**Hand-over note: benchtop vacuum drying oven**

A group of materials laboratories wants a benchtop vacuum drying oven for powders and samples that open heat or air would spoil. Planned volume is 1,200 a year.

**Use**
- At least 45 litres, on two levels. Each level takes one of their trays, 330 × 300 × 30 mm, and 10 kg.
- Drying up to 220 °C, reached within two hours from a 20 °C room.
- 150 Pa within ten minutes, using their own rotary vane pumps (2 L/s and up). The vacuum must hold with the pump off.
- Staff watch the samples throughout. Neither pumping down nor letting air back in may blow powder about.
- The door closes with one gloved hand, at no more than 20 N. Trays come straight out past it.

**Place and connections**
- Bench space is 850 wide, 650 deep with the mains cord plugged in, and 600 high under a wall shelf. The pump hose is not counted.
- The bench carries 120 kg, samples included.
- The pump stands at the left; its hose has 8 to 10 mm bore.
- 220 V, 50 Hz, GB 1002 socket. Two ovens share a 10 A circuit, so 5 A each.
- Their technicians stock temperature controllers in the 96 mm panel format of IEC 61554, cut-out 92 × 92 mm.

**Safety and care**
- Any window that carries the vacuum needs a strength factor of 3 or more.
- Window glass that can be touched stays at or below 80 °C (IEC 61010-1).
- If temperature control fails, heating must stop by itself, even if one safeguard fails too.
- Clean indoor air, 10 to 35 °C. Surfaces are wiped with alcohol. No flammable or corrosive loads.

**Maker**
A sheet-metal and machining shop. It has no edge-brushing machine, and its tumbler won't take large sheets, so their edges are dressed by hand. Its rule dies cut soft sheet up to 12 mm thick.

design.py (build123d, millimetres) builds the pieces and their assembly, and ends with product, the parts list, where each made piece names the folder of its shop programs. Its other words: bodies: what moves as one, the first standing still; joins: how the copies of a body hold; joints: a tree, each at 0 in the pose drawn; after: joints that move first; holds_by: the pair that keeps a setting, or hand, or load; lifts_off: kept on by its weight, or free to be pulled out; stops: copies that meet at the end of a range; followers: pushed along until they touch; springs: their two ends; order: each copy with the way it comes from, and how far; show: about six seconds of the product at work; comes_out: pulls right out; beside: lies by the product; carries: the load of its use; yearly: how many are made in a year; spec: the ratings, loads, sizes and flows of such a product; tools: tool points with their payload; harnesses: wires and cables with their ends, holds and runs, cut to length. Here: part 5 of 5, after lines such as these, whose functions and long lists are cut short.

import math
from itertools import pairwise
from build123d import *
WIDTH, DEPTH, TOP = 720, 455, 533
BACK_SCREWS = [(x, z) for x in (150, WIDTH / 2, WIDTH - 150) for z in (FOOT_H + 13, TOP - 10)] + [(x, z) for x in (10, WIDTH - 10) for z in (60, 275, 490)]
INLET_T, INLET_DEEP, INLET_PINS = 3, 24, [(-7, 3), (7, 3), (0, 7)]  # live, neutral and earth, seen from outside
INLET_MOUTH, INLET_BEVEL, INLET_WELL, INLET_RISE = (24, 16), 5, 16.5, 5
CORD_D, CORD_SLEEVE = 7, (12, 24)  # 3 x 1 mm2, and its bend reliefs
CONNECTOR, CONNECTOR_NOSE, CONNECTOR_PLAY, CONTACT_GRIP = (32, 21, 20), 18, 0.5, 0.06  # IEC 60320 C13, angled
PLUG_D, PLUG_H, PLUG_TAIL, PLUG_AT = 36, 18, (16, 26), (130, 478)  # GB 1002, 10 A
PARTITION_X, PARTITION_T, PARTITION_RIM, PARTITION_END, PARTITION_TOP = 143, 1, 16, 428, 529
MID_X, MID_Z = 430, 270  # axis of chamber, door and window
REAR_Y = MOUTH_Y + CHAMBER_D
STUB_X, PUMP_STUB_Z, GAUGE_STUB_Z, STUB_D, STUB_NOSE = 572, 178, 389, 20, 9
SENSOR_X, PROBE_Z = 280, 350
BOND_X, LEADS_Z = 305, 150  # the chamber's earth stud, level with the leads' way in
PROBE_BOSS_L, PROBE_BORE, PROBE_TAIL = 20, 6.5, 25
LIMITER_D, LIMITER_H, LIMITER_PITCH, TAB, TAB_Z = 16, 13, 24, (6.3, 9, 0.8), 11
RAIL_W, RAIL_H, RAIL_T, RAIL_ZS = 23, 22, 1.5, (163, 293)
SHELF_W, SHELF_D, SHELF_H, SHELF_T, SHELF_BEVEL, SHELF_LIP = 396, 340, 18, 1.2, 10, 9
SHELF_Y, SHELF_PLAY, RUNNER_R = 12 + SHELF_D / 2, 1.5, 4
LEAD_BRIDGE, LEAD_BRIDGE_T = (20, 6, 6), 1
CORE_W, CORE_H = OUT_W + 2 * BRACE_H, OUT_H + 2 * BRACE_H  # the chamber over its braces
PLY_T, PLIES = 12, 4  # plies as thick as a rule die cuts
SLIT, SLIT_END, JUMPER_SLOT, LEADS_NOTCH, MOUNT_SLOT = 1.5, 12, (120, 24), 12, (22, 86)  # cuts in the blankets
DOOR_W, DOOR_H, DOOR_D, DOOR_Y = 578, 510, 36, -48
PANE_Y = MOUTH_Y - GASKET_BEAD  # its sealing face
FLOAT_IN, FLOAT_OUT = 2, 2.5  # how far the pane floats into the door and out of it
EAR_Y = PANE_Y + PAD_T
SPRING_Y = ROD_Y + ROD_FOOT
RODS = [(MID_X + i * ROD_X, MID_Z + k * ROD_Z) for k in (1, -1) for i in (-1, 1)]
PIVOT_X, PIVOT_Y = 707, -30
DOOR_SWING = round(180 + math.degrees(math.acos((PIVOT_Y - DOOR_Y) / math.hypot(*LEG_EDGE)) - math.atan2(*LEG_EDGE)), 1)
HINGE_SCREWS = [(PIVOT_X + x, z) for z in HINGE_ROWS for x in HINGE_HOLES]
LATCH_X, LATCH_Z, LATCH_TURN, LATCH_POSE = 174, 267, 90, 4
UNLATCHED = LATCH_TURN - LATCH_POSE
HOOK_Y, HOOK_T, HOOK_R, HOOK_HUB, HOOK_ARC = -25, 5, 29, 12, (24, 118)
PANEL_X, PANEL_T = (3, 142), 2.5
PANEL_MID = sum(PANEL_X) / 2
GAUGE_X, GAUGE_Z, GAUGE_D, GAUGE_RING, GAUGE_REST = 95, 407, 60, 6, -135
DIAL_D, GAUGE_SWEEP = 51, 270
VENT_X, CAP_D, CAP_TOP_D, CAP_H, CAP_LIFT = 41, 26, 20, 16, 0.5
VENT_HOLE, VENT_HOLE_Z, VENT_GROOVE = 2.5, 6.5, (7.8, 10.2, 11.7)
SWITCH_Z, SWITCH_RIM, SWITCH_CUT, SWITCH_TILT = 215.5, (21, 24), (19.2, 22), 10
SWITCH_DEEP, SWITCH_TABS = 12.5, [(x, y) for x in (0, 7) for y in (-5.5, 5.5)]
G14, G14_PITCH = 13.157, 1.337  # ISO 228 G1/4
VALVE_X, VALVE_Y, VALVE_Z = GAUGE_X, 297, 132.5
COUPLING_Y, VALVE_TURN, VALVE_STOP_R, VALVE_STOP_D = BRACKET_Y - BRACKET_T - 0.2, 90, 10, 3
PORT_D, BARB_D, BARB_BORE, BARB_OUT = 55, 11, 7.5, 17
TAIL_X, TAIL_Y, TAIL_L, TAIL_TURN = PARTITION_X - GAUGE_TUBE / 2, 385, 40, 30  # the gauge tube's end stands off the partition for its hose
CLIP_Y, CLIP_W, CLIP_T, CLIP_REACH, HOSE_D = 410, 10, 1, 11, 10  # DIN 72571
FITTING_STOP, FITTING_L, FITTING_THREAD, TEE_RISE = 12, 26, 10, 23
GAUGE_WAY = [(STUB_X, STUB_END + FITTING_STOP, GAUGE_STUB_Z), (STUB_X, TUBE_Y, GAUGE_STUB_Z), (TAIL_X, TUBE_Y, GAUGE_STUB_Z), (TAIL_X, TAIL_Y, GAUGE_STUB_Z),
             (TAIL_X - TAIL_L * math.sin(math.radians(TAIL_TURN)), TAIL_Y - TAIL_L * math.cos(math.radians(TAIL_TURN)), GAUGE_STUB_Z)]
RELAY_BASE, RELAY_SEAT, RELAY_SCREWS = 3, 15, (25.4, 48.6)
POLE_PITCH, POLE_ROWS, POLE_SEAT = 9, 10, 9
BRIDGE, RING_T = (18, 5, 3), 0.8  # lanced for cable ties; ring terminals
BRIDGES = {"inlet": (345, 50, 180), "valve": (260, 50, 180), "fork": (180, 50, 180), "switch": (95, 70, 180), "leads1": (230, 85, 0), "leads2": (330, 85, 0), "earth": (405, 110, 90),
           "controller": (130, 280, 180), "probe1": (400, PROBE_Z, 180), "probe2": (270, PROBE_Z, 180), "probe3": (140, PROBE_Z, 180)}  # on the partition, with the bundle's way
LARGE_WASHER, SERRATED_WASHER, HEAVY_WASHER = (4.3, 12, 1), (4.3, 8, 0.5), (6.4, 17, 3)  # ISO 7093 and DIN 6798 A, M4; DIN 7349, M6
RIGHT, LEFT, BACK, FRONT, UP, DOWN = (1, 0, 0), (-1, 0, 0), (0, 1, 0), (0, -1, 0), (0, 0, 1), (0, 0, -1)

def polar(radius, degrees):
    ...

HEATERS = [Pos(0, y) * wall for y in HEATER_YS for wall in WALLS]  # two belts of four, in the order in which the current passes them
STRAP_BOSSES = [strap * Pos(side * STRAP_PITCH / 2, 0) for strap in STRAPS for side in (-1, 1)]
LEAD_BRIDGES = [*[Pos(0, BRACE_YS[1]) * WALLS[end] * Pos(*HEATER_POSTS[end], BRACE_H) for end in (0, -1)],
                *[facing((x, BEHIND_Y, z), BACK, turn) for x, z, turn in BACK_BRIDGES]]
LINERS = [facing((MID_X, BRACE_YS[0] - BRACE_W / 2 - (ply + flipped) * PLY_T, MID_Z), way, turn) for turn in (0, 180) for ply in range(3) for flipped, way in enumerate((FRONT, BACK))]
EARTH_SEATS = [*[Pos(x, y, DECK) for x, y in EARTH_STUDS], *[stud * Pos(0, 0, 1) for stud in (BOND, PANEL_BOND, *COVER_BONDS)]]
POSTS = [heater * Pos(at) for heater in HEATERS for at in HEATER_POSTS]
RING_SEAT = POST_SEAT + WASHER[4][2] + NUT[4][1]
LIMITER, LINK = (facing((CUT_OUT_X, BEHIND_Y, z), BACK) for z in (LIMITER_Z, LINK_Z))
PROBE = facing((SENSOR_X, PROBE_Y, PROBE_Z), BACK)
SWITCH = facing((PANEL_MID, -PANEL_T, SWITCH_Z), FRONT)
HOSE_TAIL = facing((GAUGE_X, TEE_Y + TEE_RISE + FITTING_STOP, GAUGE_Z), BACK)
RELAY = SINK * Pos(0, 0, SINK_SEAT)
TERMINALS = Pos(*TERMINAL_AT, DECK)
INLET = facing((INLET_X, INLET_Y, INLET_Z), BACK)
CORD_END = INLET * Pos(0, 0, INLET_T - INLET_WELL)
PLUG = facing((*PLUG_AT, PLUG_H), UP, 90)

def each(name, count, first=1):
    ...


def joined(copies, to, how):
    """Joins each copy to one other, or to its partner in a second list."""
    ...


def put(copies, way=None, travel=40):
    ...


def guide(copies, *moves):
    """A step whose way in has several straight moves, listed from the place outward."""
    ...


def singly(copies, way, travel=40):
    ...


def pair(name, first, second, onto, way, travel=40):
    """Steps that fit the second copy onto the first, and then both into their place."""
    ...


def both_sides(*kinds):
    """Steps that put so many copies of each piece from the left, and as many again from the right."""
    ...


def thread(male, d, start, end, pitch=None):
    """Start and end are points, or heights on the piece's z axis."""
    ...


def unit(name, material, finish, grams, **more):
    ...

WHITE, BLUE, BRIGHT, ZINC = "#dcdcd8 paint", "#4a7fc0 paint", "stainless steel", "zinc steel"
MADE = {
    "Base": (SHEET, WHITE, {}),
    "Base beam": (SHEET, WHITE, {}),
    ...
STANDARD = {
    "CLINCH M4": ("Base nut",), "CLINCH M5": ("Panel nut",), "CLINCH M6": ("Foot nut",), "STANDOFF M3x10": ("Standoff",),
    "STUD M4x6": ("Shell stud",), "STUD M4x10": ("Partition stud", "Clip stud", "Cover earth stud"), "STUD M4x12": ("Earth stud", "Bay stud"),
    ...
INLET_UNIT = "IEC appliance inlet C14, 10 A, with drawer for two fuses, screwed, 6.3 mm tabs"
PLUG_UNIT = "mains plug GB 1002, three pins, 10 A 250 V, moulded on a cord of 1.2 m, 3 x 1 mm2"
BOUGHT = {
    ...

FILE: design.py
    "Pump fitting": unit("compression fitting G1/4, tube 10, straight", "stainless steel", BRIGHT, 46, threads=[thread(True, G14, 0, -FITTING_THREAD, G14_PITCH)]),
    "Gauge fitting": unit("compression fitting G1/4, tube 6, straight", "stainless steel", BRIGHT, 40, threads=[thread(True, G14, 0, -FITTING_THREAD, G14_PITCH)]),
    "Gauge tee": unit("compression tee, tube 6, with swivel nut G1/4", "brass", "brass", 68, threads=[thread(False, G14, 0, FITTING_THREAD, G14_PITCH)]),
    "Solid state relay": unit("zero-crossing solid state relay 230 V 25 A, input 3 to 32 V DC, 60 x 45", "potted plastic on an aluminium base", "black plastic", 103),
    "Terminal block": unit("barrier terminal block, 4 poles, 600 V 15 A", "bakelite", "black plastic", 32),
    "Mains inlet": unit(INLET_UNIT, "pa6", "black plastic", 17), "Fuse drawer": unit(INLET_UNIT, "pa6", "black plastic", 3),
    "Mains fuse": unit("ceramic fuse 5 x 20, T6.3 A H 250 V", "steatite ceramic", "white ceramic", 1),
    "Cord connector": unit("angled connector IEC 60320 C13, 10 A 250 V, moulded on the mains cord", "pvc", "black plastic", 28),
    "Mains plug": unit(PLUG_UNIT, "pvc", "black plastic", 30), "Plug blades": unit(PLUG_UNIT, "brass, nickel plated", "nickel", 4.5),
}


def outward(place, side=1):
    return [round(side * value) for value in place.z_axis.direction]


def heater_steps(number):
    """One heater, built up on both sides of its card and strapped to its wall."""
    feet, posts, bushes, washers, nuts, outer_nuts = (each(name, 2, 2 * number - 1) for name in ("Post plate", "Terminal post", "Post bush", "Post washer", "Post nut", "Terminal nut"))
    out, inward = (outward(HEATERS[number - 1], side) for side in (1, -1))
    return [{"group": f"heater {number}", "steps": [
        put(f"Heater card-{number}"), *[step for foot, post in zip(feet, posts) for step in pair(post.lower(), foot, post, out, out)],
        put(f"Heater ribbon-{number}") | {"in_place": "wound"}, *[put(f"{layer}-{number}", out) for layer in ("Backing mica", "Cover mica", "Pressure plate")],
        put(bushes, out), put(washers, out), put(nuts, out), put(f"Face mica-{number}", inward), put(f"Heater sheath-{number}", inward)]},
        put(f"@heater {number}", out), put(each("Heater strap", 3, 3 * number - 2), out), put([*each("Heater screw", 6, 6 * number - 5), *outer_nuts], out)]


def earthed(cover, number):
    """A cover with its earth stud."""
    return {"group": f"cover {number}", "steps": [
        put(cover), put(f"Cover earth stud-{number}", BACK), *[put(f"{name}-{number + 7}", FRONT, 15) for name in ("Earth washer", "Earth nut")]]}


HOOP_SIDES = 2 * each("Short brace", 2) + 2 * each("Short brace", 2, 3)  # at the eight corners
BLANKET_STACKS = [["Base-1", *each("Base blanket", 2)], ["Base beam-1", *each("Floor blanket", 2)], ["Long brace-1", *each("Roof blanket", 2), *each("Top blanket", 2)],
                  ["Short brace-1", "Left blanket-1", *each("Side blanket", 3)], ["Short brace-3", *each("Side blanket", PLIES, 4)], ["Short brace-5", *each("Back blanket", PLIES)]]

# Earth nuts and terminal nuts go on after their ring terminals; they are listed with their studs
FRAME_STEPS = [
    put("Base-1"), put([*each("Foot nut", 4), *each("Shell stud", 2)], UP), put(each("Base beam", 2), UP), put(each("Bench fork", 2), DOWN),
    put([*each("Earth stud", 5), *each("Base nut", 7), *each("Standoff", 4), *each("Bay stud", 4)], DOWN),
    put("Inlet plate-1", FRONT, 25), guide(each("Panel nut", 2), (0, 10, 0), (0, 0, 90)),
    {"group": "face", "steps": [
        put("Front frame-1"), put(each("Partition stud", 2), FRONT), put([*each("Panel nut", 2, 3), *each("Hinge nut plate", 2), "Keeper plate-1"], BACK)]},
    put("@face", FRONT), guide("Gusset-1", (-1, 0, 0), (0, 20, 0), (0, 0, TOP)), guide("Corner gusset-1", (3, 0, 0), (0, 20, 0), (0, 0, TOP)),
    put(each("Foot", 4), DOWN), put(each("Foot screw", 4), DOWN),
    {"group": "inlet", "steps": [put("Mains inlet-1"), *pair("fuses", "Fuse drawer-1", each("Mains fuse", 2), FRONT, BACK)]},
    put("@inlet", BACK), put(each("Inlet screw", 2), BACK), put(each("Inlet nut", 2), FRONT), put(each("Earth washer", 5), UP), put(each("Earth nut", 5), UP),
    *singly([*each("Base blanket", 2), *each("Floor blanket", 2)], UP),
]
CHAMBER_STEPS = [
    put("Chamber wrapper-1"), put(each("Shelf rail", 4), FRONT, 400),
    {"group": "rear wall", "steps": [
        put("Chamber back-1"), put([*each("Pipe stub", 2), "Probe boss-1", *each("Limiter stud", 4), "Chamber earth stud-1", *each("Short brace", 2, 5), *each("Lead bridge", 3, 3)], BACK)]},
    put("@rear wall", BACK), put("Chamber lip-1", FRONT),
    *[put(each("Heater boss", 6, 6 * count + 1), outward(heater)) for count, heater in enumerate(HEATERS)],
    *both_sides(("Short brace", 2)), put(["Latch tie-1", "Lead bridge-1"], LEFT),
    put(each("Long brace", 2), UP), put(each("Long brace", 2, 3), DOWN), *both_sides(("Brace cap", 4)), put([*each("Lifting boss", 2), "Lead bridge-2"], UP),
    *[step for k in range(1, 5) for step in pair(f"mount {k}", f"Chamber mount-{k}", f"Mount nut-{k}", UP, DOWN)],
    *[step for number in range(1, len(HEATERS) + 1) for step in heater_steps(number)],
    put(each("Sealing ring", 3), BACK),
    put(["Temperature probe-1", "Pump fitting-1", "Gauge fitting-1", "Limit thermostat-1", "Thermal fuse-1", "Earth washer-6"], BACK, 120),
    put([*each("Limiter nut", 4), "Earth nut-6"], BACK), *singly(each("Mouth liner", 6), UP), *singly(each("Mouth liner", 6, 7), DOWN),
]
BAY_STEPS = [
    {"group": "partition", "steps": [put("Partition-1"), put("Clip stud-1", RIGHT)]},
    guide("@partition", (0, 20, 0), (0, 0, TOP)), guide(each("Partition screw", 3), (0, 0, 30), (-30, 0, 0), (0, 0, 70), (-PARTITION_X, 0, 0)),
    guide(each("Partition nut", 2), (0, 70, 0), (-PARTITION_X, 0, 0)),
    {"group": "valve", "steps": [
        put("Valve body-1"), *pair("inner seat", "Valve seat-2", "Seat O-ring-2", RIGHT, LEFT), put("Valve ball-1", LEFT),
        *pair("stem", "Valve stem-1", "Stem O-ring-1", BACK, FRONT), *pair("outer seat", "Valve seat-1", "Seat O-ring-1", LEFT, LEFT),
        *pair("union", "Valve union-1", "Union O-ring-1", RIGHT, LEFT), *pair("intake", "Pump fitting-2", "Sealing ring-4", FRONT, BACK),
        put("Valve bracket-1", FRONT), put(each("Valve screw", 2), FRONT),
        *pair("coupling", "Valve coupling-1", "Valve stop pin-1", BACK, FRONT), put("Coupling screw-1", DOWN)]},
    put("@valve", UP, 30), put(each("Bracket screw", 4), UP),
    put(["Supply board-1", "Heat sink-1", "Terminal block-1"], UP), put([*each("Standoff screw", 4), *each("Bay nut", 4)], UP),
    put("Solid state relay-1", UP), put(each("Relay screw", 2), UP),
]
PANEL_STEPS = [
    put("Control panel-1"), put("Panel earth stud-1", BACK), put("Earth washer-7", BACK), put("Earth nut-7", BACK),
    put(["Gauge bezel-1", "Vent body-1", "Shaft bush-1"], FRONT), put("Vent nut-1", BACK), put("Union nut-1", BACK), put("Vent cap-1", FRONT),
    put(["Gauge case-1", "Gauge dial-1", "Gauge pointer-1", "Gauge window-1"], FRONT, 60), put("Gauge clamp-1", BACK, 50), put(each("Gauge nut", 2), BACK),
    {"group": "tee", "steps": [put("Gauge tee-1"), put("Gauge seal-1", FRONT), put("Vent tube-1", LEFT), put("Hose tail-1", BACK)]}, put("@tee", BACK),
    put(["Switch housing-1", "Switch rocker-1"], FRONT),
    {"group": "controller", "steps": [
        put("Controller case-1"), put("Overlay-1", FRONT), put(["Set key-1", *each("Arrow key", 3)], BACK),
        {"group": "board", "steps": [put("Control board-1"), put([*each("Tact switch", 4), *each("Status LED", 4)], FRONT),
                                     put(["Upper display-1", "Upper digits-1"], FRONT), put(["Lower display-1", "Lower digits-1"], FRONT)]},
        put("@board", BACK), put(each("Board screw", 4), BACK)]},
    put("@controller", FRONT), put("Controller clamp-1", BACK), put(each("Clamp screw", 2), BACK),
]
DOOR_STEPS = [
    put("Door pan-1"), put([*each("Door stud", 4), "Latch boss-1"], BACK),
    guide("Pivot block-1", (0, 0, -10), (-15, 0, 0), (0, 60, 0)), guide("Pivot block-2", (0, 0, 10), (-15, 0, 0), (0, 60, 0)), guide("Door stile-1", (-15, 0, 0), (0, 60, 0)),
    {"group": "shield", "steps": [put("Shield-1"), put("Shield pad-1", UP), put("Shield pad-2", DOWN)]}, put("@shield", BACK, 50),
    put(each("Shield retainer", 2), BACK, 50), put(["Latch bush-1", *each("Guide rod", 4)], BACK), put(each("Pane spring", 4), BACK, 50),
    {"group": "pane", "steps": [put("Pane-1"), put("Pane pad-1", UP), put("Pane pad-2", DOWN), put("Pane carrier-1", UP), put("Pane carrier-2", DOWN)]},
    put("@pane", BACK), put(each("Rod washer", 4), BACK), put(each("Rod nut", 4), BACK),
]
LATCH_STEPS = [  # fitted from behind with the door open; listed with it shut, through the gap at its left edge
    *[guide(copy, (0, 16, 0), (-50, 0, 0)) for copy in each("Wave washer", 2)],
    guide("Latch hook-1", (0, 5, 0), (8, 0, -16), (0, 9, 0), (-56, 0, 0), (0, -60, 0)) | {"turn": {"at": [LATCH_X, HOOK_Y, LATCH_Z], "axis": FRONT, "angle": UNLATCHED - 1}},
    {"group": "handle", "steps": [put("Latch spindle-1"), put("Handle core-1", FRONT), put("Handle-1", FRONT), put("Thrust washer-1", BACK, 50)]},
    put("@handle", FRONT, 50),
    guide("Hook washer-1", (0, 11, 0), (-45, 0, 0)), guide("Hook nut-1", (0, 8.6, 0), (-42, 0, 0)),
]


# ---------------------------------------------------------------- wiring
def spot(place, *at):
    """A point of a piece, in the product's frame."""
    return [round(value, 2) for value in (place * Pos(*at)).position]


def end(on, by, out, **pins):
    return {"on": on, "by": by, "at": [sum(values) / len(pins) for values in zip(*pins.values())], "out": out, "pins": pins}


def screwed(on, by, axis, out, **pins):
    return end(on, by, out, **pins) | {"row": axis}


def pole(number, row):
    """Screw of the terminal block, counted from the right; row 1 is the front one."""
    return spot(TERMINALS, (2.5 - number) * POLE_PITCH, -row * POLE_ROWS / 2, POLE_SEAT)


def relay_screw(side, row):
    return spot(RELAY, side * RELAY_SCREWS[0] / 2, row * RELAY_SCREWS[1] / 2, RELAY_SEAT)


def cut_out_tab(copy, place, way):
    return end(copy, "spade 6.3 bare", way, tab=spot(place, 0, way[2] * (LIMITER_D / 2 + 1), TAB_Z))


def post_ring(number, out=None, layer=0):
    """A ring terminal on a heater's post; unless told otherwise, its wire leaves over the heater's end."""
    post = POSTS[number - 1]
    out = out or spot(Pos(), *post.y_axis.direction * (-1) ** number)
    return screwed(f"Terminal post-{number}", "ring M4 bare", outward(post), out, ring=spot(post, 0, 0, RING_SEAT + layer * RING_T))


def earth_ring(stud, seat, out):
    return screwed(stud, "ring M4 bare", spot(Pos(), *EARTH_SEATS[seat].z_axis.direction), out, PE=spot(EARTH_SEATS[seat], 0, 0, SERRATED_WASHER[2]))


def on_bridge(name, bundle, **more):
    y, z, way = BRIDGES[name]
    return {name: {"tie": "Partition-1", "at": [PARTITION_X - BRIDGE[2] - bundle / 2, y, z], "along": spot(Pos(), 0, *polar(1, way)), **more}}


def on_lead_bridge(number, bundle, along):
    return {"tie": f"Lead bridge-{number}", "at": spot(LEAD_BRIDGES[number - 1], 0, 0, LEAD_BRIDGE[2] + bundle / 2), "along": along}


def sleeved(colour, *via):
    return {"via": list(via), "cover": f"{colour} sleeve"}


def link(name, after, ends, length, net, *wire):
    """A single wire from one end to the other."""
    first, second = ends
    pins = [f"{key}.{pin}" for key in ends for pin in ends[key]["pins"]]
    return {"name": name, "after": after, "ends": ends, "runs": [[first, length, second]], "wires": [[net, *pins, *wire]]}


VOLTS, WATTS = 220, 1000
AMPS = round(WATTS / VOLTS, 2)
LIVE, NEUTRAL, EARTH = "1 mm2 brown", "1 mm2 blue", "1 mm2 green-yellow"
WARM_LIVE, WARM_NEUTRAL = (f"{wire} silicone" for wire in (LIVE, NEUTRAL))
HOT_LIVE, HOT_NEUTRAL, HOT_EARTH = (f"{wire}, nickel-plated, mica and glass braid, 450 C" for wire in (LIVE, NEUTRAL, EARTH))
INLET_TABS = [spot(INLET, *at, -INLET_DEEP - 1) for at in INLET_PINS]
LEADS_X = MID_X - (CORE_W - LEADS_NOTCH) / 2
CORD_OUT = spot(CORD_END, -CONNECTOR[0] / 2 - CORD_SLEEVE[1], INLET_RISE, CONNECTOR_NOSE + CONNECTOR[2] / 2)
CORD_WAY = [[x, y, CORD_D / 2 + 0.5] for x, y in ((290, 486), (440, 490), (600, 488), (636, 460), (600, 432), (440, 434), (300, 446))]
IN_CABINET = {"after": "Pump tube-1"}  # the chamber comes with its leads, which are tied and screwed down later

# Supply: 220 V 50 Hz, 4.6 A, by the cord set, the C14 inlet and its two T6.3 A fuses.
# Heat: two belts of four 125 W heaters in series, 2.3 A each, pulsed by the solid state relay; alarm relay, thermal fuse and limit thermostat lie in the same live core.
# Control: 5 V 0.6 A from the supply board, behind its own T500 mA fuse; the control board takes 0.2 A, reads the Pt100,
#   and drives the solid state relay (12 mA) and the alarm relay (80 mA).
HARNESSES = [
    # The cord set, bought with both ends moulded on
    {"name": "Mains cord",
     "ends": {"plug": {"on": "Mains plug-1", "by": "mould", "at": spot(PLUG, 0, -PLUG_TAIL[1] - CORD_SLEEVE[1], -PLUG_H / 2), "out": RIGHT},
              "connector": {"on": "Mains inlet-1", "drawn": "Cord connector-1", "by": "C13", "at": CORD_OUT, "out": RIGHT}},
     "runs": [["connector", 1065, *CORD_WAY, "plug"]],
     "cables": [{"kind": "3x1 PVC mains cord", "d": CORD_D, "from": "plug", "to": "connector",
                 "cores": [["L_MAINS", "1", "1", "brown", AMPS], ["PE", "2", "2", "green-yellow", 0], ["N_MAINS", "3", "3", "blue", AMPS]]}]},
    # From the fused inlet through both poles of the switch to the terminal block; all that goes to the control panel lets it be drawn off by 100
    {"name": "Mains", "after": "Pump tube-1",
     "ends": {"socket": end("Mains inlet-1", "spade 6.3", FRONT, L=INLET_TABS[0], N=INLET_TABS[1]),
              "rocker": end("Switch housing-1", "spade 4.8", BACK, **{pin: spot(SWITCH, *at, -SWITCH_DEEP - 1) for pin, at in zip(("L", "N", "L1", "N1"), SWITCH_TABS)}),
              "block": screwed("Terminal block-1", "fork M3", UP, BACK, L=pole(1, -1), N=pole(2, -1))},
     "holds": on_bridge("inlet", 5.2) | on_bridge("valve", 5.2) | on_bridge("fork", 6.2) | on_bridge("switch", 6.2),
     "runs": [sleeved("black", "socket", 115, "inlet", 88, "valve", 83, "fork", 92, "switch", 270, [60, 70, 110], [45, 80, 190], "rocker"), sleeved("black", "block", 80, "fork")],
     "wires": [["L_IN", "socket.L", "rocker.L", WARM_LIVE, AMPS], ["N_IN", "socket.N", "rocker.N", WARM_NEUTRAL, AMPS],
               ["L", "rocker.L1", "block.L", WARM_LIVE, AMPS], ["N", "rocker.N1", "block.N", WARM_NEUTRAL, AMPS]]},
    # From the block through the supply board's alarm relay and the solid state relay, and back to the block
    {"name": "Relays", "after": "Relay screw-1",
     "ends": {"block": screwed("Terminal block-1", "fork M3", UP, FRONT, L=pole(1, 1), N=pole(2, 1)), "return": screwed("Terminal block-1", "fork M3", UP, FRONT, N=pole(3, 1)),
              "board": {"board": "Supply board-1", "ref": "J1", "out": RIGHT}, "relay": screwed("Solid state relay-1", "fork M4", UP, FRONT, line=relay_screw(1, -1))},
     "runs": [["return", 55, [98, 92, 42], "block"], ["block", 80, "board"], ["relay", 135, [85, 85, 55], "board"]],
     "wires": [["L", "block.L", "board.2", LIVE, AMPS], ["N", "block.N", "board.3", NEUTRAL, 0.1], ["N", "block.N", "return.N", NEUTRAL, AMPS],
               ["L_ARMED", "board.1", "relay.line", LIVE, AMPS]]},
    link("Relay output", "Relay screw-1", {"relay": screwed("Solid state relay-1", "fork M4", UP, FRONT, load=relay_screw(-1, -1)),
                                           "block": screwed("Terminal block-1", "fork M3", UP, FRONT, H=pole(4, 1))}, 90, "L_PULSED", LIVE, AMPS),
    # From the block to the thermal fuse, and back from the rear belt, with the chamber's earth; sleeves are glass, ties stainless
    {"name": "Heaters", "after": "Earth nut-6",
     "ends": {"block": screwed("Terminal block-1", "fork M3", UP, BACK, N=pole(3, -1), H=pole(4, -1)) | IN_CABINET,
              "fuse": cut_out_tab("Thermal fuse-1", LINK, DOWN), "belt": post_ring(16, BACK),
              "chamber": earth_ring("Chamber earth stud-1", 5, LEFT), "base": earth_ring("Earth stud-2", 1, BACK) | IN_CABINET},
     "holds": {**on_bridge("leads1", 6, **IN_CABINET), **on_bridge("leads2", 6, **IN_CABINET), **on_bridge("earth", 7, **IN_CABINET),
               "wall": on_lead_bridge(3, 7, RIGHT), "riser1": on_lead_bridge(4, 2.8, UP), "riser2": on_lead_bridge(5, 2.8, UP)},
     "runs": [sleeved("white", "block", 130, "leads1", 103, "leads2", 95, "earth", 195, [136, 432, LEADS_Z], [170, 438, LEADS_Z], [LEADS_X, 410, LEADS_Z], "wall"),
              ["base", 115, "earth"], ["wall", 60, "fuse"], ["wall", 65, "chamber"], ["wall", 125, "riser1", 158, "riser2", 130, [BOND_X, 376, 455], "belt"]],
     "wires": [["L_PULSED", "block.H", "fuse.tab", HOT_LIVE, AMPS], ["N", "block.N", "belt.ring", HOT_NEUTRAL, AMPS], ["PE", "base.PE", "chamber.PE", HOT_EARTH]]},
    link("Cut-out link", "Earth nut-6", {"fuse": cut_out_tab("Thermal fuse-1", LINK, UP), "limiter": cut_out_tab("Limit thermostat-1", LIMITER, DOWN)}, 45, "L_FUSED", HOT_LIVE, AMPS),
    {"name": "Belt feed", "after": "Earth nut-6",
     "ends": {"limiter": cut_out_tab("Limit thermostat-1", LIMITER, UP), "belt": post_ring(9, BACK)},
     "runs": [["limiter", 160, [240, 380, 375], [208, 376, 400], "belt"]],
     "wires": [["L_HEAT", "limiter.tab", "belt.ring", HOT_LIVE, AMPS]]},
    # Round three corners of each belt, from heater to heater
    *[link(f"Corner link {count}", "Earth nut-6", {"first": post_ring(post), "next": post_ring(post + 1)}, 122, f"BELT_{count}", HOT_LIVE, AMPS / 2)
      for count, post in enumerate((2, 4, 6, 10, 12, 14), 1)],
    # From the ends of the rear belt over the hoop to those of the front one
    *[{"name": name, "after": "Earth nut-6",
       "ends": {"rear": post_ring(post + 8, FRONT, layer=1), "front": post_ring(post, BACK)},
       "holds": {"hoop": on_lead_bridge(bridge, 2.8, FRONT)},
       "runs": [["rear", 75, "hoop", 75, "front"]],
       "wires": [[net, "rear.ring", "front.ring", wire, AMPS / 2]]}
      for name, post, bridge, net, wire in (("Live jumper", 1, 1, "L_HEAT", HOT_LIVE), ("Neutral jumper", 8, 2, "N", HOT_NEUTRAL))],
    # Protective earth, each wire on a stud of its own. The door has none: earthed frame and chamber lie between it and all that is live
    link("Inlet earth", "Earth nut-1", {"socket": end("Mains inlet-1", "spade 6.3", FRONT, PE=INLET_TABS[2]), "base": earth_ring("Earth stud-1", 0, BACK)}, 120, "PE", EARTH),
    link("Panel earth", "Panel screw-1", {"panel": earth_ring("Panel earth stud-1", 6, RIGHT), "base": earth_ring("Earth stud-3", 2, FRONT)}, 170, "PE", EARTH),
    link("Shell earth", "@cover 1", {"shell": earth_ring("Cover earth stud-1", 7, DOWN), "base": earth_ring("Earth stud-4", 3, BACK)}, 120, "PE", EARTH),
    # left slack, and connected while the back panel is held off; listed after its screws
    link("Back earth", "Back screw-1", {"back": earth_ring("Cover earth stud-2", 8, DOWN), "base": earth_ring("Earth stud-5", 4, LEFT)}, 180, "PE", EARTH),
    # 5 V side: the controller's supply and outputs, the solid state relay's input, and the Pt100, whose screen ends on its sheath
    {"name": "Controller", "after": "Panel screw-1",
     "ends": {"supply": {"board": "Supply board-1", "ref": "J2"}, "control": {"board": "Control board-1", "ref": "J1"}},
     "holds": on_bridge("controller", 4.6),
     "runs": [sleeved("grey", "supply", 310, [50, 125, 150], [115, 170, 255], "controller", 235, [110, 70, 215], "control")],
     "wires": [[net, f"supply.{pin}", f"control.{pin}", f"AWG24 {colour} silicone", amps]
               for pin, (net, colour, amps) in enumerate((("+5V", "red", 0.25), ("GND", "black", 0.25), ("HEAT", "yellow", 0.01), ("ARM", "white", 0.01)), 1)]},
    {"name": "Firing", "after": "Relay screw-1",
     "ends": {"supply": {"board": "Supply board-1", "ref": "J3"}, "relay": screwed("Solid state relay-1", "fork M4", UP, BACK, plus=relay_screw(-1, 1), minus=relay_screw(1, 1))},
     "runs": [{"via": ["supply", 175, [30, 180, 65], "relay"], "cover": "twisted"}],
     "wires": [["+5V", "supply.1", "relay.plus", "AWG22 red", 0.02], ["FIRE", "supply.2", "relay.minus", "AWG22 black", 0.02]]},
    {"name": "Probe", "after": "Clip nut-1",
     "ends": {"probe": {"on": "Temperature probe-1", "by": "lead", "at": spot(PROBE, 0, 0, PROBE_TAIL), "out": BACK}, "control": {"board": "Control board-1", "ref": "J2"}},
     "holds": on_bridge("probe1", 3.6) | on_bridge("probe2", 3.6) | on_bridge("probe3", 3.6),
     "runs": [["probe", 215, [220, 450, PROBE_Z], [160, 448, PROBE_Z], "probe1", 133, "probe2", 133, "probe3", 250, [75, 85, 365], [50, 60, 330], "control"]],
     "cables": [{"kind": "3x0.14 screened PTFE cable", "from": "probe", "to": "control",
                 "cores": [["PT_A", "1", "1", "white", 0.001], ["PT_B", "2", "2", "red", 0.001], ["PT_C", "3", "3", "red", 0.001]]}]},
    # Thick-walled hose of 5 bore, pushed over the gauge tube's end and the tee's tail
    {"name": "Gauge hose", "after": "Clip nut-1",
     "ends": {"tube": {"on": "Gauge tube-1", "by": "fitting", "at": spot(Pos(GAUGE_WAY[-1])), "out": spot(Pos(), *polar(1, 270 - TAIL_TURN))},
              "tee": {"on": "Hose tail-1", "by": "fitting", "at": spot(HOSE_TAIL, 0, 0, TAIL_L), "out": BACK}},
     "runs": [["tube", 345, [70, 230, 290], "tee"]],
     "cables": [{"kind": "silicone vacuum hose", "d": HOSE_D, "from": "tube", "to": "tee"}]},
]

product = {
    "name": "Benchtop vacuum drying oven, 53 L",
    "yearly": 1200,
    "pieces": {
        **{name: {"folder": name.lower().replace(" ", "_"), "material": material, "finish": finish, **more} for name, (material, finish, more) in MADE.items()},
        **{name: {"bought": standard} for standard, names in STANDARD.items() for name in names},
        **BOUGHT,
    },
    "bodies": {
        "cabinet": [],
        "door": ["Door pan-1", "Shield-1", *each("Shield pad", 2), *each("Shield retainer", 2), *each("Door stud", 4), *each("Guide rod", 4), *each("Pane spring", 4), *each("Rod washer", 4),
                 *each("Rod nut", 4), *each("Pivot block", 2), "Door stile-1", *each("Hinge pin", 2), *each("Pin screw", 2), "Door shim-1",
                 "Latch boss-1", "Latch bush-1", "Thrust washer-1", *each("Wave washer", 2)],
        "pane": ["Pane-1", *each("Pane pad", 2), *each("Pane carrier", 2)],
        "handle": ["Handle-1", "Handle core-1", "Latch spindle-1", "Latch hook-1", "Hook washer-1", "Hook nut-1"],
        "valve": ["Valve ball-1", "Valve stem-1", "Stem O-ring-1", "Valve coupling-1", "Valve stop pin-1", *each("Coupling screw", 2), "Valve shaft-1", "Valve knob-1",
                  "Knob nut-1", "Knob screw-1"],
        "vent cap": ["Vent cap-1"],
        "pointer": ["Gauge pointer-1"],
        "rocker": ["Switch rocker-1"],
        "lower shelf": ["Shelf-1"],
        "upper shelf": ["Shelf-2"],
    },
    "joins": [
        # frame and door: spot, stitch and stud welds
        *joined(["Front frame-1", "Gusset-1", "Corner gusset-1", *each("Base beam", 2), *each("Bench fork", 2), "Inlet plate-1"], "Base-1", "weld"),
        *joined([*each("Hinge nut plate", 2), "Keeper plate-1", "Gusset-1", "Corner gusset-1"], "Front frame-1", "weld"),
        *joined(each("Door stud", 4), "Door pan-1", "weld"), *joined([*each("Pivot block", 2), "Door stile-1", "Latch boss-1"], "Door pan-1", "weld"),
        *joined(each("Pivot block", 2), "Door stile-1", "weld"),
        # chamber: TIG, with tight seams from inside and braces stitched outside; stud welds
        *joined(["Chamber back-1", "Chamber lip-1", *each("Shelf rail", 4), *each("Long brace", 4), *each("Short brace", 4), *each("Heater boss", len(STRAP_BOSSES))], "Chamber wrapper-1", "weld"),
        *joined([*each("Short brace", 2, 5), *each("Pipe stub", 2), "Probe boss-1", *each("Limiter stud", 4), "Chamber earth stud-1"], "Chamber back-1", "weld"),
        *joined(each("Brace cap", 8), 2 * each("Long brace", 4), "weld"), *joined(each("Brace cap", 8), HOOP_SIDES, "weld"), *joined(2 * each("Long brace", 4), HOOP_SIDES, "weld"),
        *joined(each("Lifting boss", 2), each("Long brace", 2), "weld"), *joined(each("Lead bridge", 5), ["Short brace-2", "Long brace-2", *3 * ["Chamber back-1"]], "weld"),
        ["Latch tie-1", "Short brace-1", "weld"],
        *joined(each("Chamber mount", 2), "Long brace-3", "weld"), *joined(each("Chamber mount", 2, 3), "Long brace-4", "weld"),
        *joined(each("Mount nut", 4), each("Chamber mount", 4), "weld"),
        # heaters: stud welds, the ribbon's ends spot-welded, the sheath tacked
        *joined(each("Terminal post", 16), each("Post plate", 16), "weld"), *joined(each("Post plate", 16), sorted(2 * each("Heater ribbon", 8)), "weld"),
        *joined(each("Heater sheath", 8), each("Pressure plate", 8), "weld"),
        ["Panel earth stud-1", "Control panel-1", "weld"],
        ["Latch spindle-1", "Handle core-1", "stake"], ["Handle-1", "Latch spindle-1", "overmould"], ["Handle-1", "Handle core-1", "overmould"],
        # self-clinching: the sheet flows into a groove in each
        *joined([*each("Foot nut", 4), *each("Shell stud", 2), *each("Base nut", 7), *each("Panel nut", 2), *each("Earth stud", 5), *each("Standoff", 4), *each("Bay stud", 4)], "Base-1", "press"),
        *joined(each("Cover earth stud", 2), ["Shell-1", "Back panel-1"], "press"),
        *joined([*each("Panel nut", 2, 3), *each("Partition stud", 2)], "Front frame-1", "press"),
        ["Clip stud-1", "Partition-1", "press"],
        # the bushes are sold oversize, and drawn at their bores' size
        *joined(each("Hinge bush", 2), ["Upper hinge-1", "Lower hinge-1"], "press"), ["Latch bush-1", "Latch boss-1", "press"], ["Shaft bush-1", "Control panel-1", "press"],
        ["Valve stop pin-1", "Valve coupling-1", "press"], ["Port boot-1", "Hose barb-1", "press"],
        ["Cord connector-1", "Mains inlet-1", "press"],  # plugged in, and pulled out by hand
        ["Door gasket-1", "Chamber lip-1", "snap"], ["Switch housing-1", "Control panel-1", "snap"],
        # the nuts close olives on the tubes, and can be undone
        *joined(each("Pump fitting", 2), "Pump tube-1", "crimp"), ["Gauge fitting-1", "Gauge tube-1", "crimp"], ["Gauge tee-1", "Hose tail-1", "crimp"],
        *joined(["Gauge tee-1", "Union nut-1"], "Vent tube-1", "crimp"),
        # silicone adhesive
        *joined(each("Pane pad", 2), "Pane-1", "glue"), *joined(each("Pane pad", 2), each("Pane carrier", 2), "glue"), *joined(each("Shield pad", 2), "Shield-1", "glue"),
        # dabs of water glass, from which a blanket peels
        *joined(each("Mouth liner", len(LINERS)), "Chamber wrapper-1", "glue"), *[[outer, inner, "glue"] for stack in BLANKET_STACKS for inner, outer in pairwise(stack)],
        # self-adhesive
        ["Overlay-1", "Controller case-1", "glue"],
        *joined(["Upper display-1", "Lower display-1", *each("Status LED", 4), *each("Tact switch", 4)], "Control board-1", "solder"),
    ],
    "joints": [
        {"name": "door", "type": "hinge", "on": "cabinet", "moves": "door", "at": [PIVOT_X, PIVOT_Y, MID_Z], "axis": UP, "range": [0, DOOR_SWING],
         "after": {"latch": UNLATCHED}, "holds_by": "hand"},
        {"name": "latch", "type": "hinge", "on": "door", "moves": "handle", "at": [LATCH_X, DOOR_Y, LATCH_Z], "axis": FRONT, "range": [-LATCH_POSE, UNLATCHED],
         "holds_by": ["Wave washer-2", "Latch hook-1"]},
        {"name": "pane", "type": "slide", "on": "door", "moves": "pane", "at": [MID_X, PANE_Y, MID_Z], "axis": BACK, "range": [-FLOAT_IN, FLOAT_OUT]},
        {"name": "valve", "type": "hinge", "on": "cabinet", "moves": "valve", "at": [VALVE_X, VALVE_Y, VALVE_Z], "axis": BACK, "range": [0, VALVE_TURN],
         "holds_by": ["Valve seat-1", "Valve ball-1"]},
        {"name": "vent", "type": "hinge", "on": "cabinet", "moves": "vent cap", "at": [VENT_X, -PANEL_T, GAUGE_Z], "axis": FRONT, "holds_by": ["Vent body-1", "Vent cap-1"]},
        {"name": "pointer", "type": "hinge", "on": "cabinet", "moves": "pointer", "at": [GAUGE_X, -PANEL_T, GAUGE_Z], "axis": FRONT, "range": [0, GAUGE_SWEEP], "holds_by": "load"},
        {"name": "power", "type": "hinge", "on": "cabinet", "moves": "rocker", "at": [PANEL_MID, -PANEL_T - 1, SWITCH_Z], "axis": UP, "range": [0, 2 * SWITCH_TILT],
         "holds_by": ["Switch housing-1", "Switch rocker-1"]},
        *[{"name": name, "type": "slide", "on": "cabinet", "moves": name, "at": [MID_X, SHELF_Y, z], "axis": FRONT, "range": [0, SHELF_D],
           "after": {"latch": UNLATCHED, "door": 110}, "comes_out": True, "lifts_off": True} for name, z in zip(("lower shelf", "upper shelf"), RAIL_ZS)],
    ],
    "stops": [
        *[{"joint": "door", "at": DOOR_SWING, "between": ["Door pan-1", hinge]} for hinge in ("Upper hinge-1", "Lower hinge-1")],
        *[{"joint": "latch", "at": at - LATCH_POSE, "between": ["Latch hook-1", "Latch boss-1"]} for at in (0, LATCH_TURN)],
        *[{"joint": "valve", "at": at, "between": ["Valve stop pin-1", "Valve bracket-1"]} for at in (0, VALVE_TURN)],
        {"joint": "pane", "at": -FLOAT_IN, "between": ["Pane carrier-1", "Guide rod-1"]},
        {"joint": "pane", "at": FLOAT_OUT, "between": ["Pane carrier-1", "Rod washer-1"]},
    ],
    "followers": [{"joint": "pane", "between": ["Pane-1", "Door gasket-1"], "toward": 1}],
    "springs": [{"copy": copy, "from": ["door", [x, SPRING_Y, z]], "to": ["pane", [x, EAR_Y, z]]} for copy, (x, z) in zip(each("Pane spring", 4), RODS)],
    "harnesses": HARNESSES,
    "beside": ["Mains plug-1", "Plug blades-1"],
    "order": [
        *FRAME_STEPS,
        {"group": "chamber", "steps": CHAMBER_STEPS}, guide("@chamber", (0, 0, 1), (0, 32, 0), (0, 0, TOP)),
        *[put(each(name, count), DOWN, 60) for name, count in (("Mount spacer", 3), ("Mount washer", 4), ("Mount bolt", 4))], put("Tie washer-1", FRONT), put("Tie nut-1", FRONT),
        guide("Left blanket-1", (-PLY_T, 0, 0), (0, 0, TOP)), *singly(each("Side blanket", 3), UP, TOP),
        *BAY_STEPS,
        {"group": "panel", "steps": PANEL_STEPS}, put("@panel", FRONT, 100), put(each("Panel screw", 4), FRONT),
        put("Valve shaft-1", FRONT, 300), put("Coupling screw-2", DOWN, 20),
        {"group": "knob", "steps": [put("Valve knob-1"), put("Knob nut-1", BACK), put("Knob screw-1", DOWN)]}, put("@knob", FRONT),
        put(["Pump tube-1", "Gauge tube-1"], BACK, 140), put("Tube clip-1", LEFT), put("Clip nut-1", LEFT),
        *singly([*each("Back blanket", PLIES), *each("Side blanket", PLIES, 4)], UP, TOP), *singly([*each("Roof blanket", 2), *each("Top blanket", 2)], UP, 70),
        earthed("Shell-1", 1), put("@cover 1", BACK, 480),
        earthed("Back panel-1", 2), put("@cover 2", BACK), put(each("Back screw", len(BACK_SCREWS)), BACK),
        *pair("barb", "Hose barb-1", ["Barb seal-1", "Barb seal lip-1"], RIGHT, LEFT, 100), put("Port boot-1", LEFT, 60),
        put("Door gasket-1", FRONT), put(each("Shelf", 2), FRONT, 400),
        *pair("keeper", "Keeper-1", "Keeper nut-1", BACK, FRONT),
        *pair("upper hinge", "Upper hinge-1", "Hinge bush-1", DOWN, FRONT), *pair("lower hinge", "Lower hinge-1", "Hinge bush-2", UP, FRONT),
        put(each("Hinge screw", len(HINGE_SCREWS)), FRONT), put("Door shim-1", UP),
        {"group": "door", "steps": DOOR_STEPS}, put("@door", FRONT, 60), put("Hinge pin-1", UP), put("Hinge pin-2", DOWN), put(each("Pin screw", 2), RIGHT),
        *LATCH_STEPS,
        put(["Mains plug-1", "Plug blades-1"], BACK), put("Cord connector-1", BACK),
    ],

    "show": [
        {"move": {"latch": UNLATCHED}, "seconds": 0.5}, {"move": {"door": 115}, "seconds": 1},
        {"move": {"lower shelf": 160, "upper shelf": 100}, "seconds": 0.6}, {"move": {"lower shelf": 0, "upper shelf": 0}, "seconds": 0.5},
        {"move": {"door": 0}, "seconds": 1}, {"move": {"latch": 0}, "seconds": 0.4},
        {"move": {"pointer": GAUGE_SWEEP - 2}, "seconds": 0.8}, {"move": {"valve": VALVE_TURN, "power": 2 * SWITCH_TILT}, "seconds": 0.5},
        {"light": True, "seconds": 0.6}, {"move": {"vent": 90}, "seconds": 0.3}, {"move": {"pointer": 0}, "seconds": 0.5},
    ],
    "tools": [{"on": copy, "at": [MID_X, SHELF_Y, z + SHELF_H], "payload_kg": 10} for copy, z in zip(each("Shelf", 2), RAIL_ZS)],
    "carries": [{"on": [copy], "newtons": 100} for copy in each("Shelf", 2)],
    "spec": {
        "size": [737, 581.5, 535.5],  # over barb, handle, mains plug and hinge pin; 561 deep without the cord set, over the bench forks
        "grams": 75000,
        "volts": VOLTS, "watts": WATTS, "range_c": [50, 250], "mbar": 1.33,
        "hot": dict.fromkeys(each("Heater ribbon", 8), 360) | dict.fromkeys(each("Heater sheath", 8), 330),  # while it holds 250
        "vacuum": ["Chamber wrapper-1", "Chamber back-1", "Chamber lip-1", "Door gasket-1", "Pane-1", *each("Pipe stub", 2), "Pump tube-1", "Gauge tube-1", "Vent tube-1"],
        "wetted": ["Valve body-1", "Valve ball-1", *each("Valve seat", 2), "Valve stem-1", "Valve union-1", "Hose barb-1", "Vent body-1"],
        "mates": [["Hose barb-1", "hose barb 10"], ["Mains inlet-1", "IEC C14"]],
        "loads": [{"in": "Chamber wrapper-1", "bar": -1}, {"joint": "latch", "newtons": 50}],
        "flows": [
            {"of": "air", "bar": 1, "in": [STUB_X, REAR_Y, PUMP_STUB_Z], "out": [3 - BARB_OUT, VALVE_Y, VALVE_Z], "open": {"valve": 0}, "shut": {"valve": VALVE_TURN}, "bore": 6},
            {"of": "air", "bar": 1, "in": [VENT_X + CAP_D / 2, -PANEL_T - VENT_HOLE_Z, GAUGE_Z], "out": [STUB_X, REAR_Y, GAUGE_STUB_Z], "open": {"vent": 90}, "shut": {"vent": 0}, "bore": 2},
        ],
    },
}
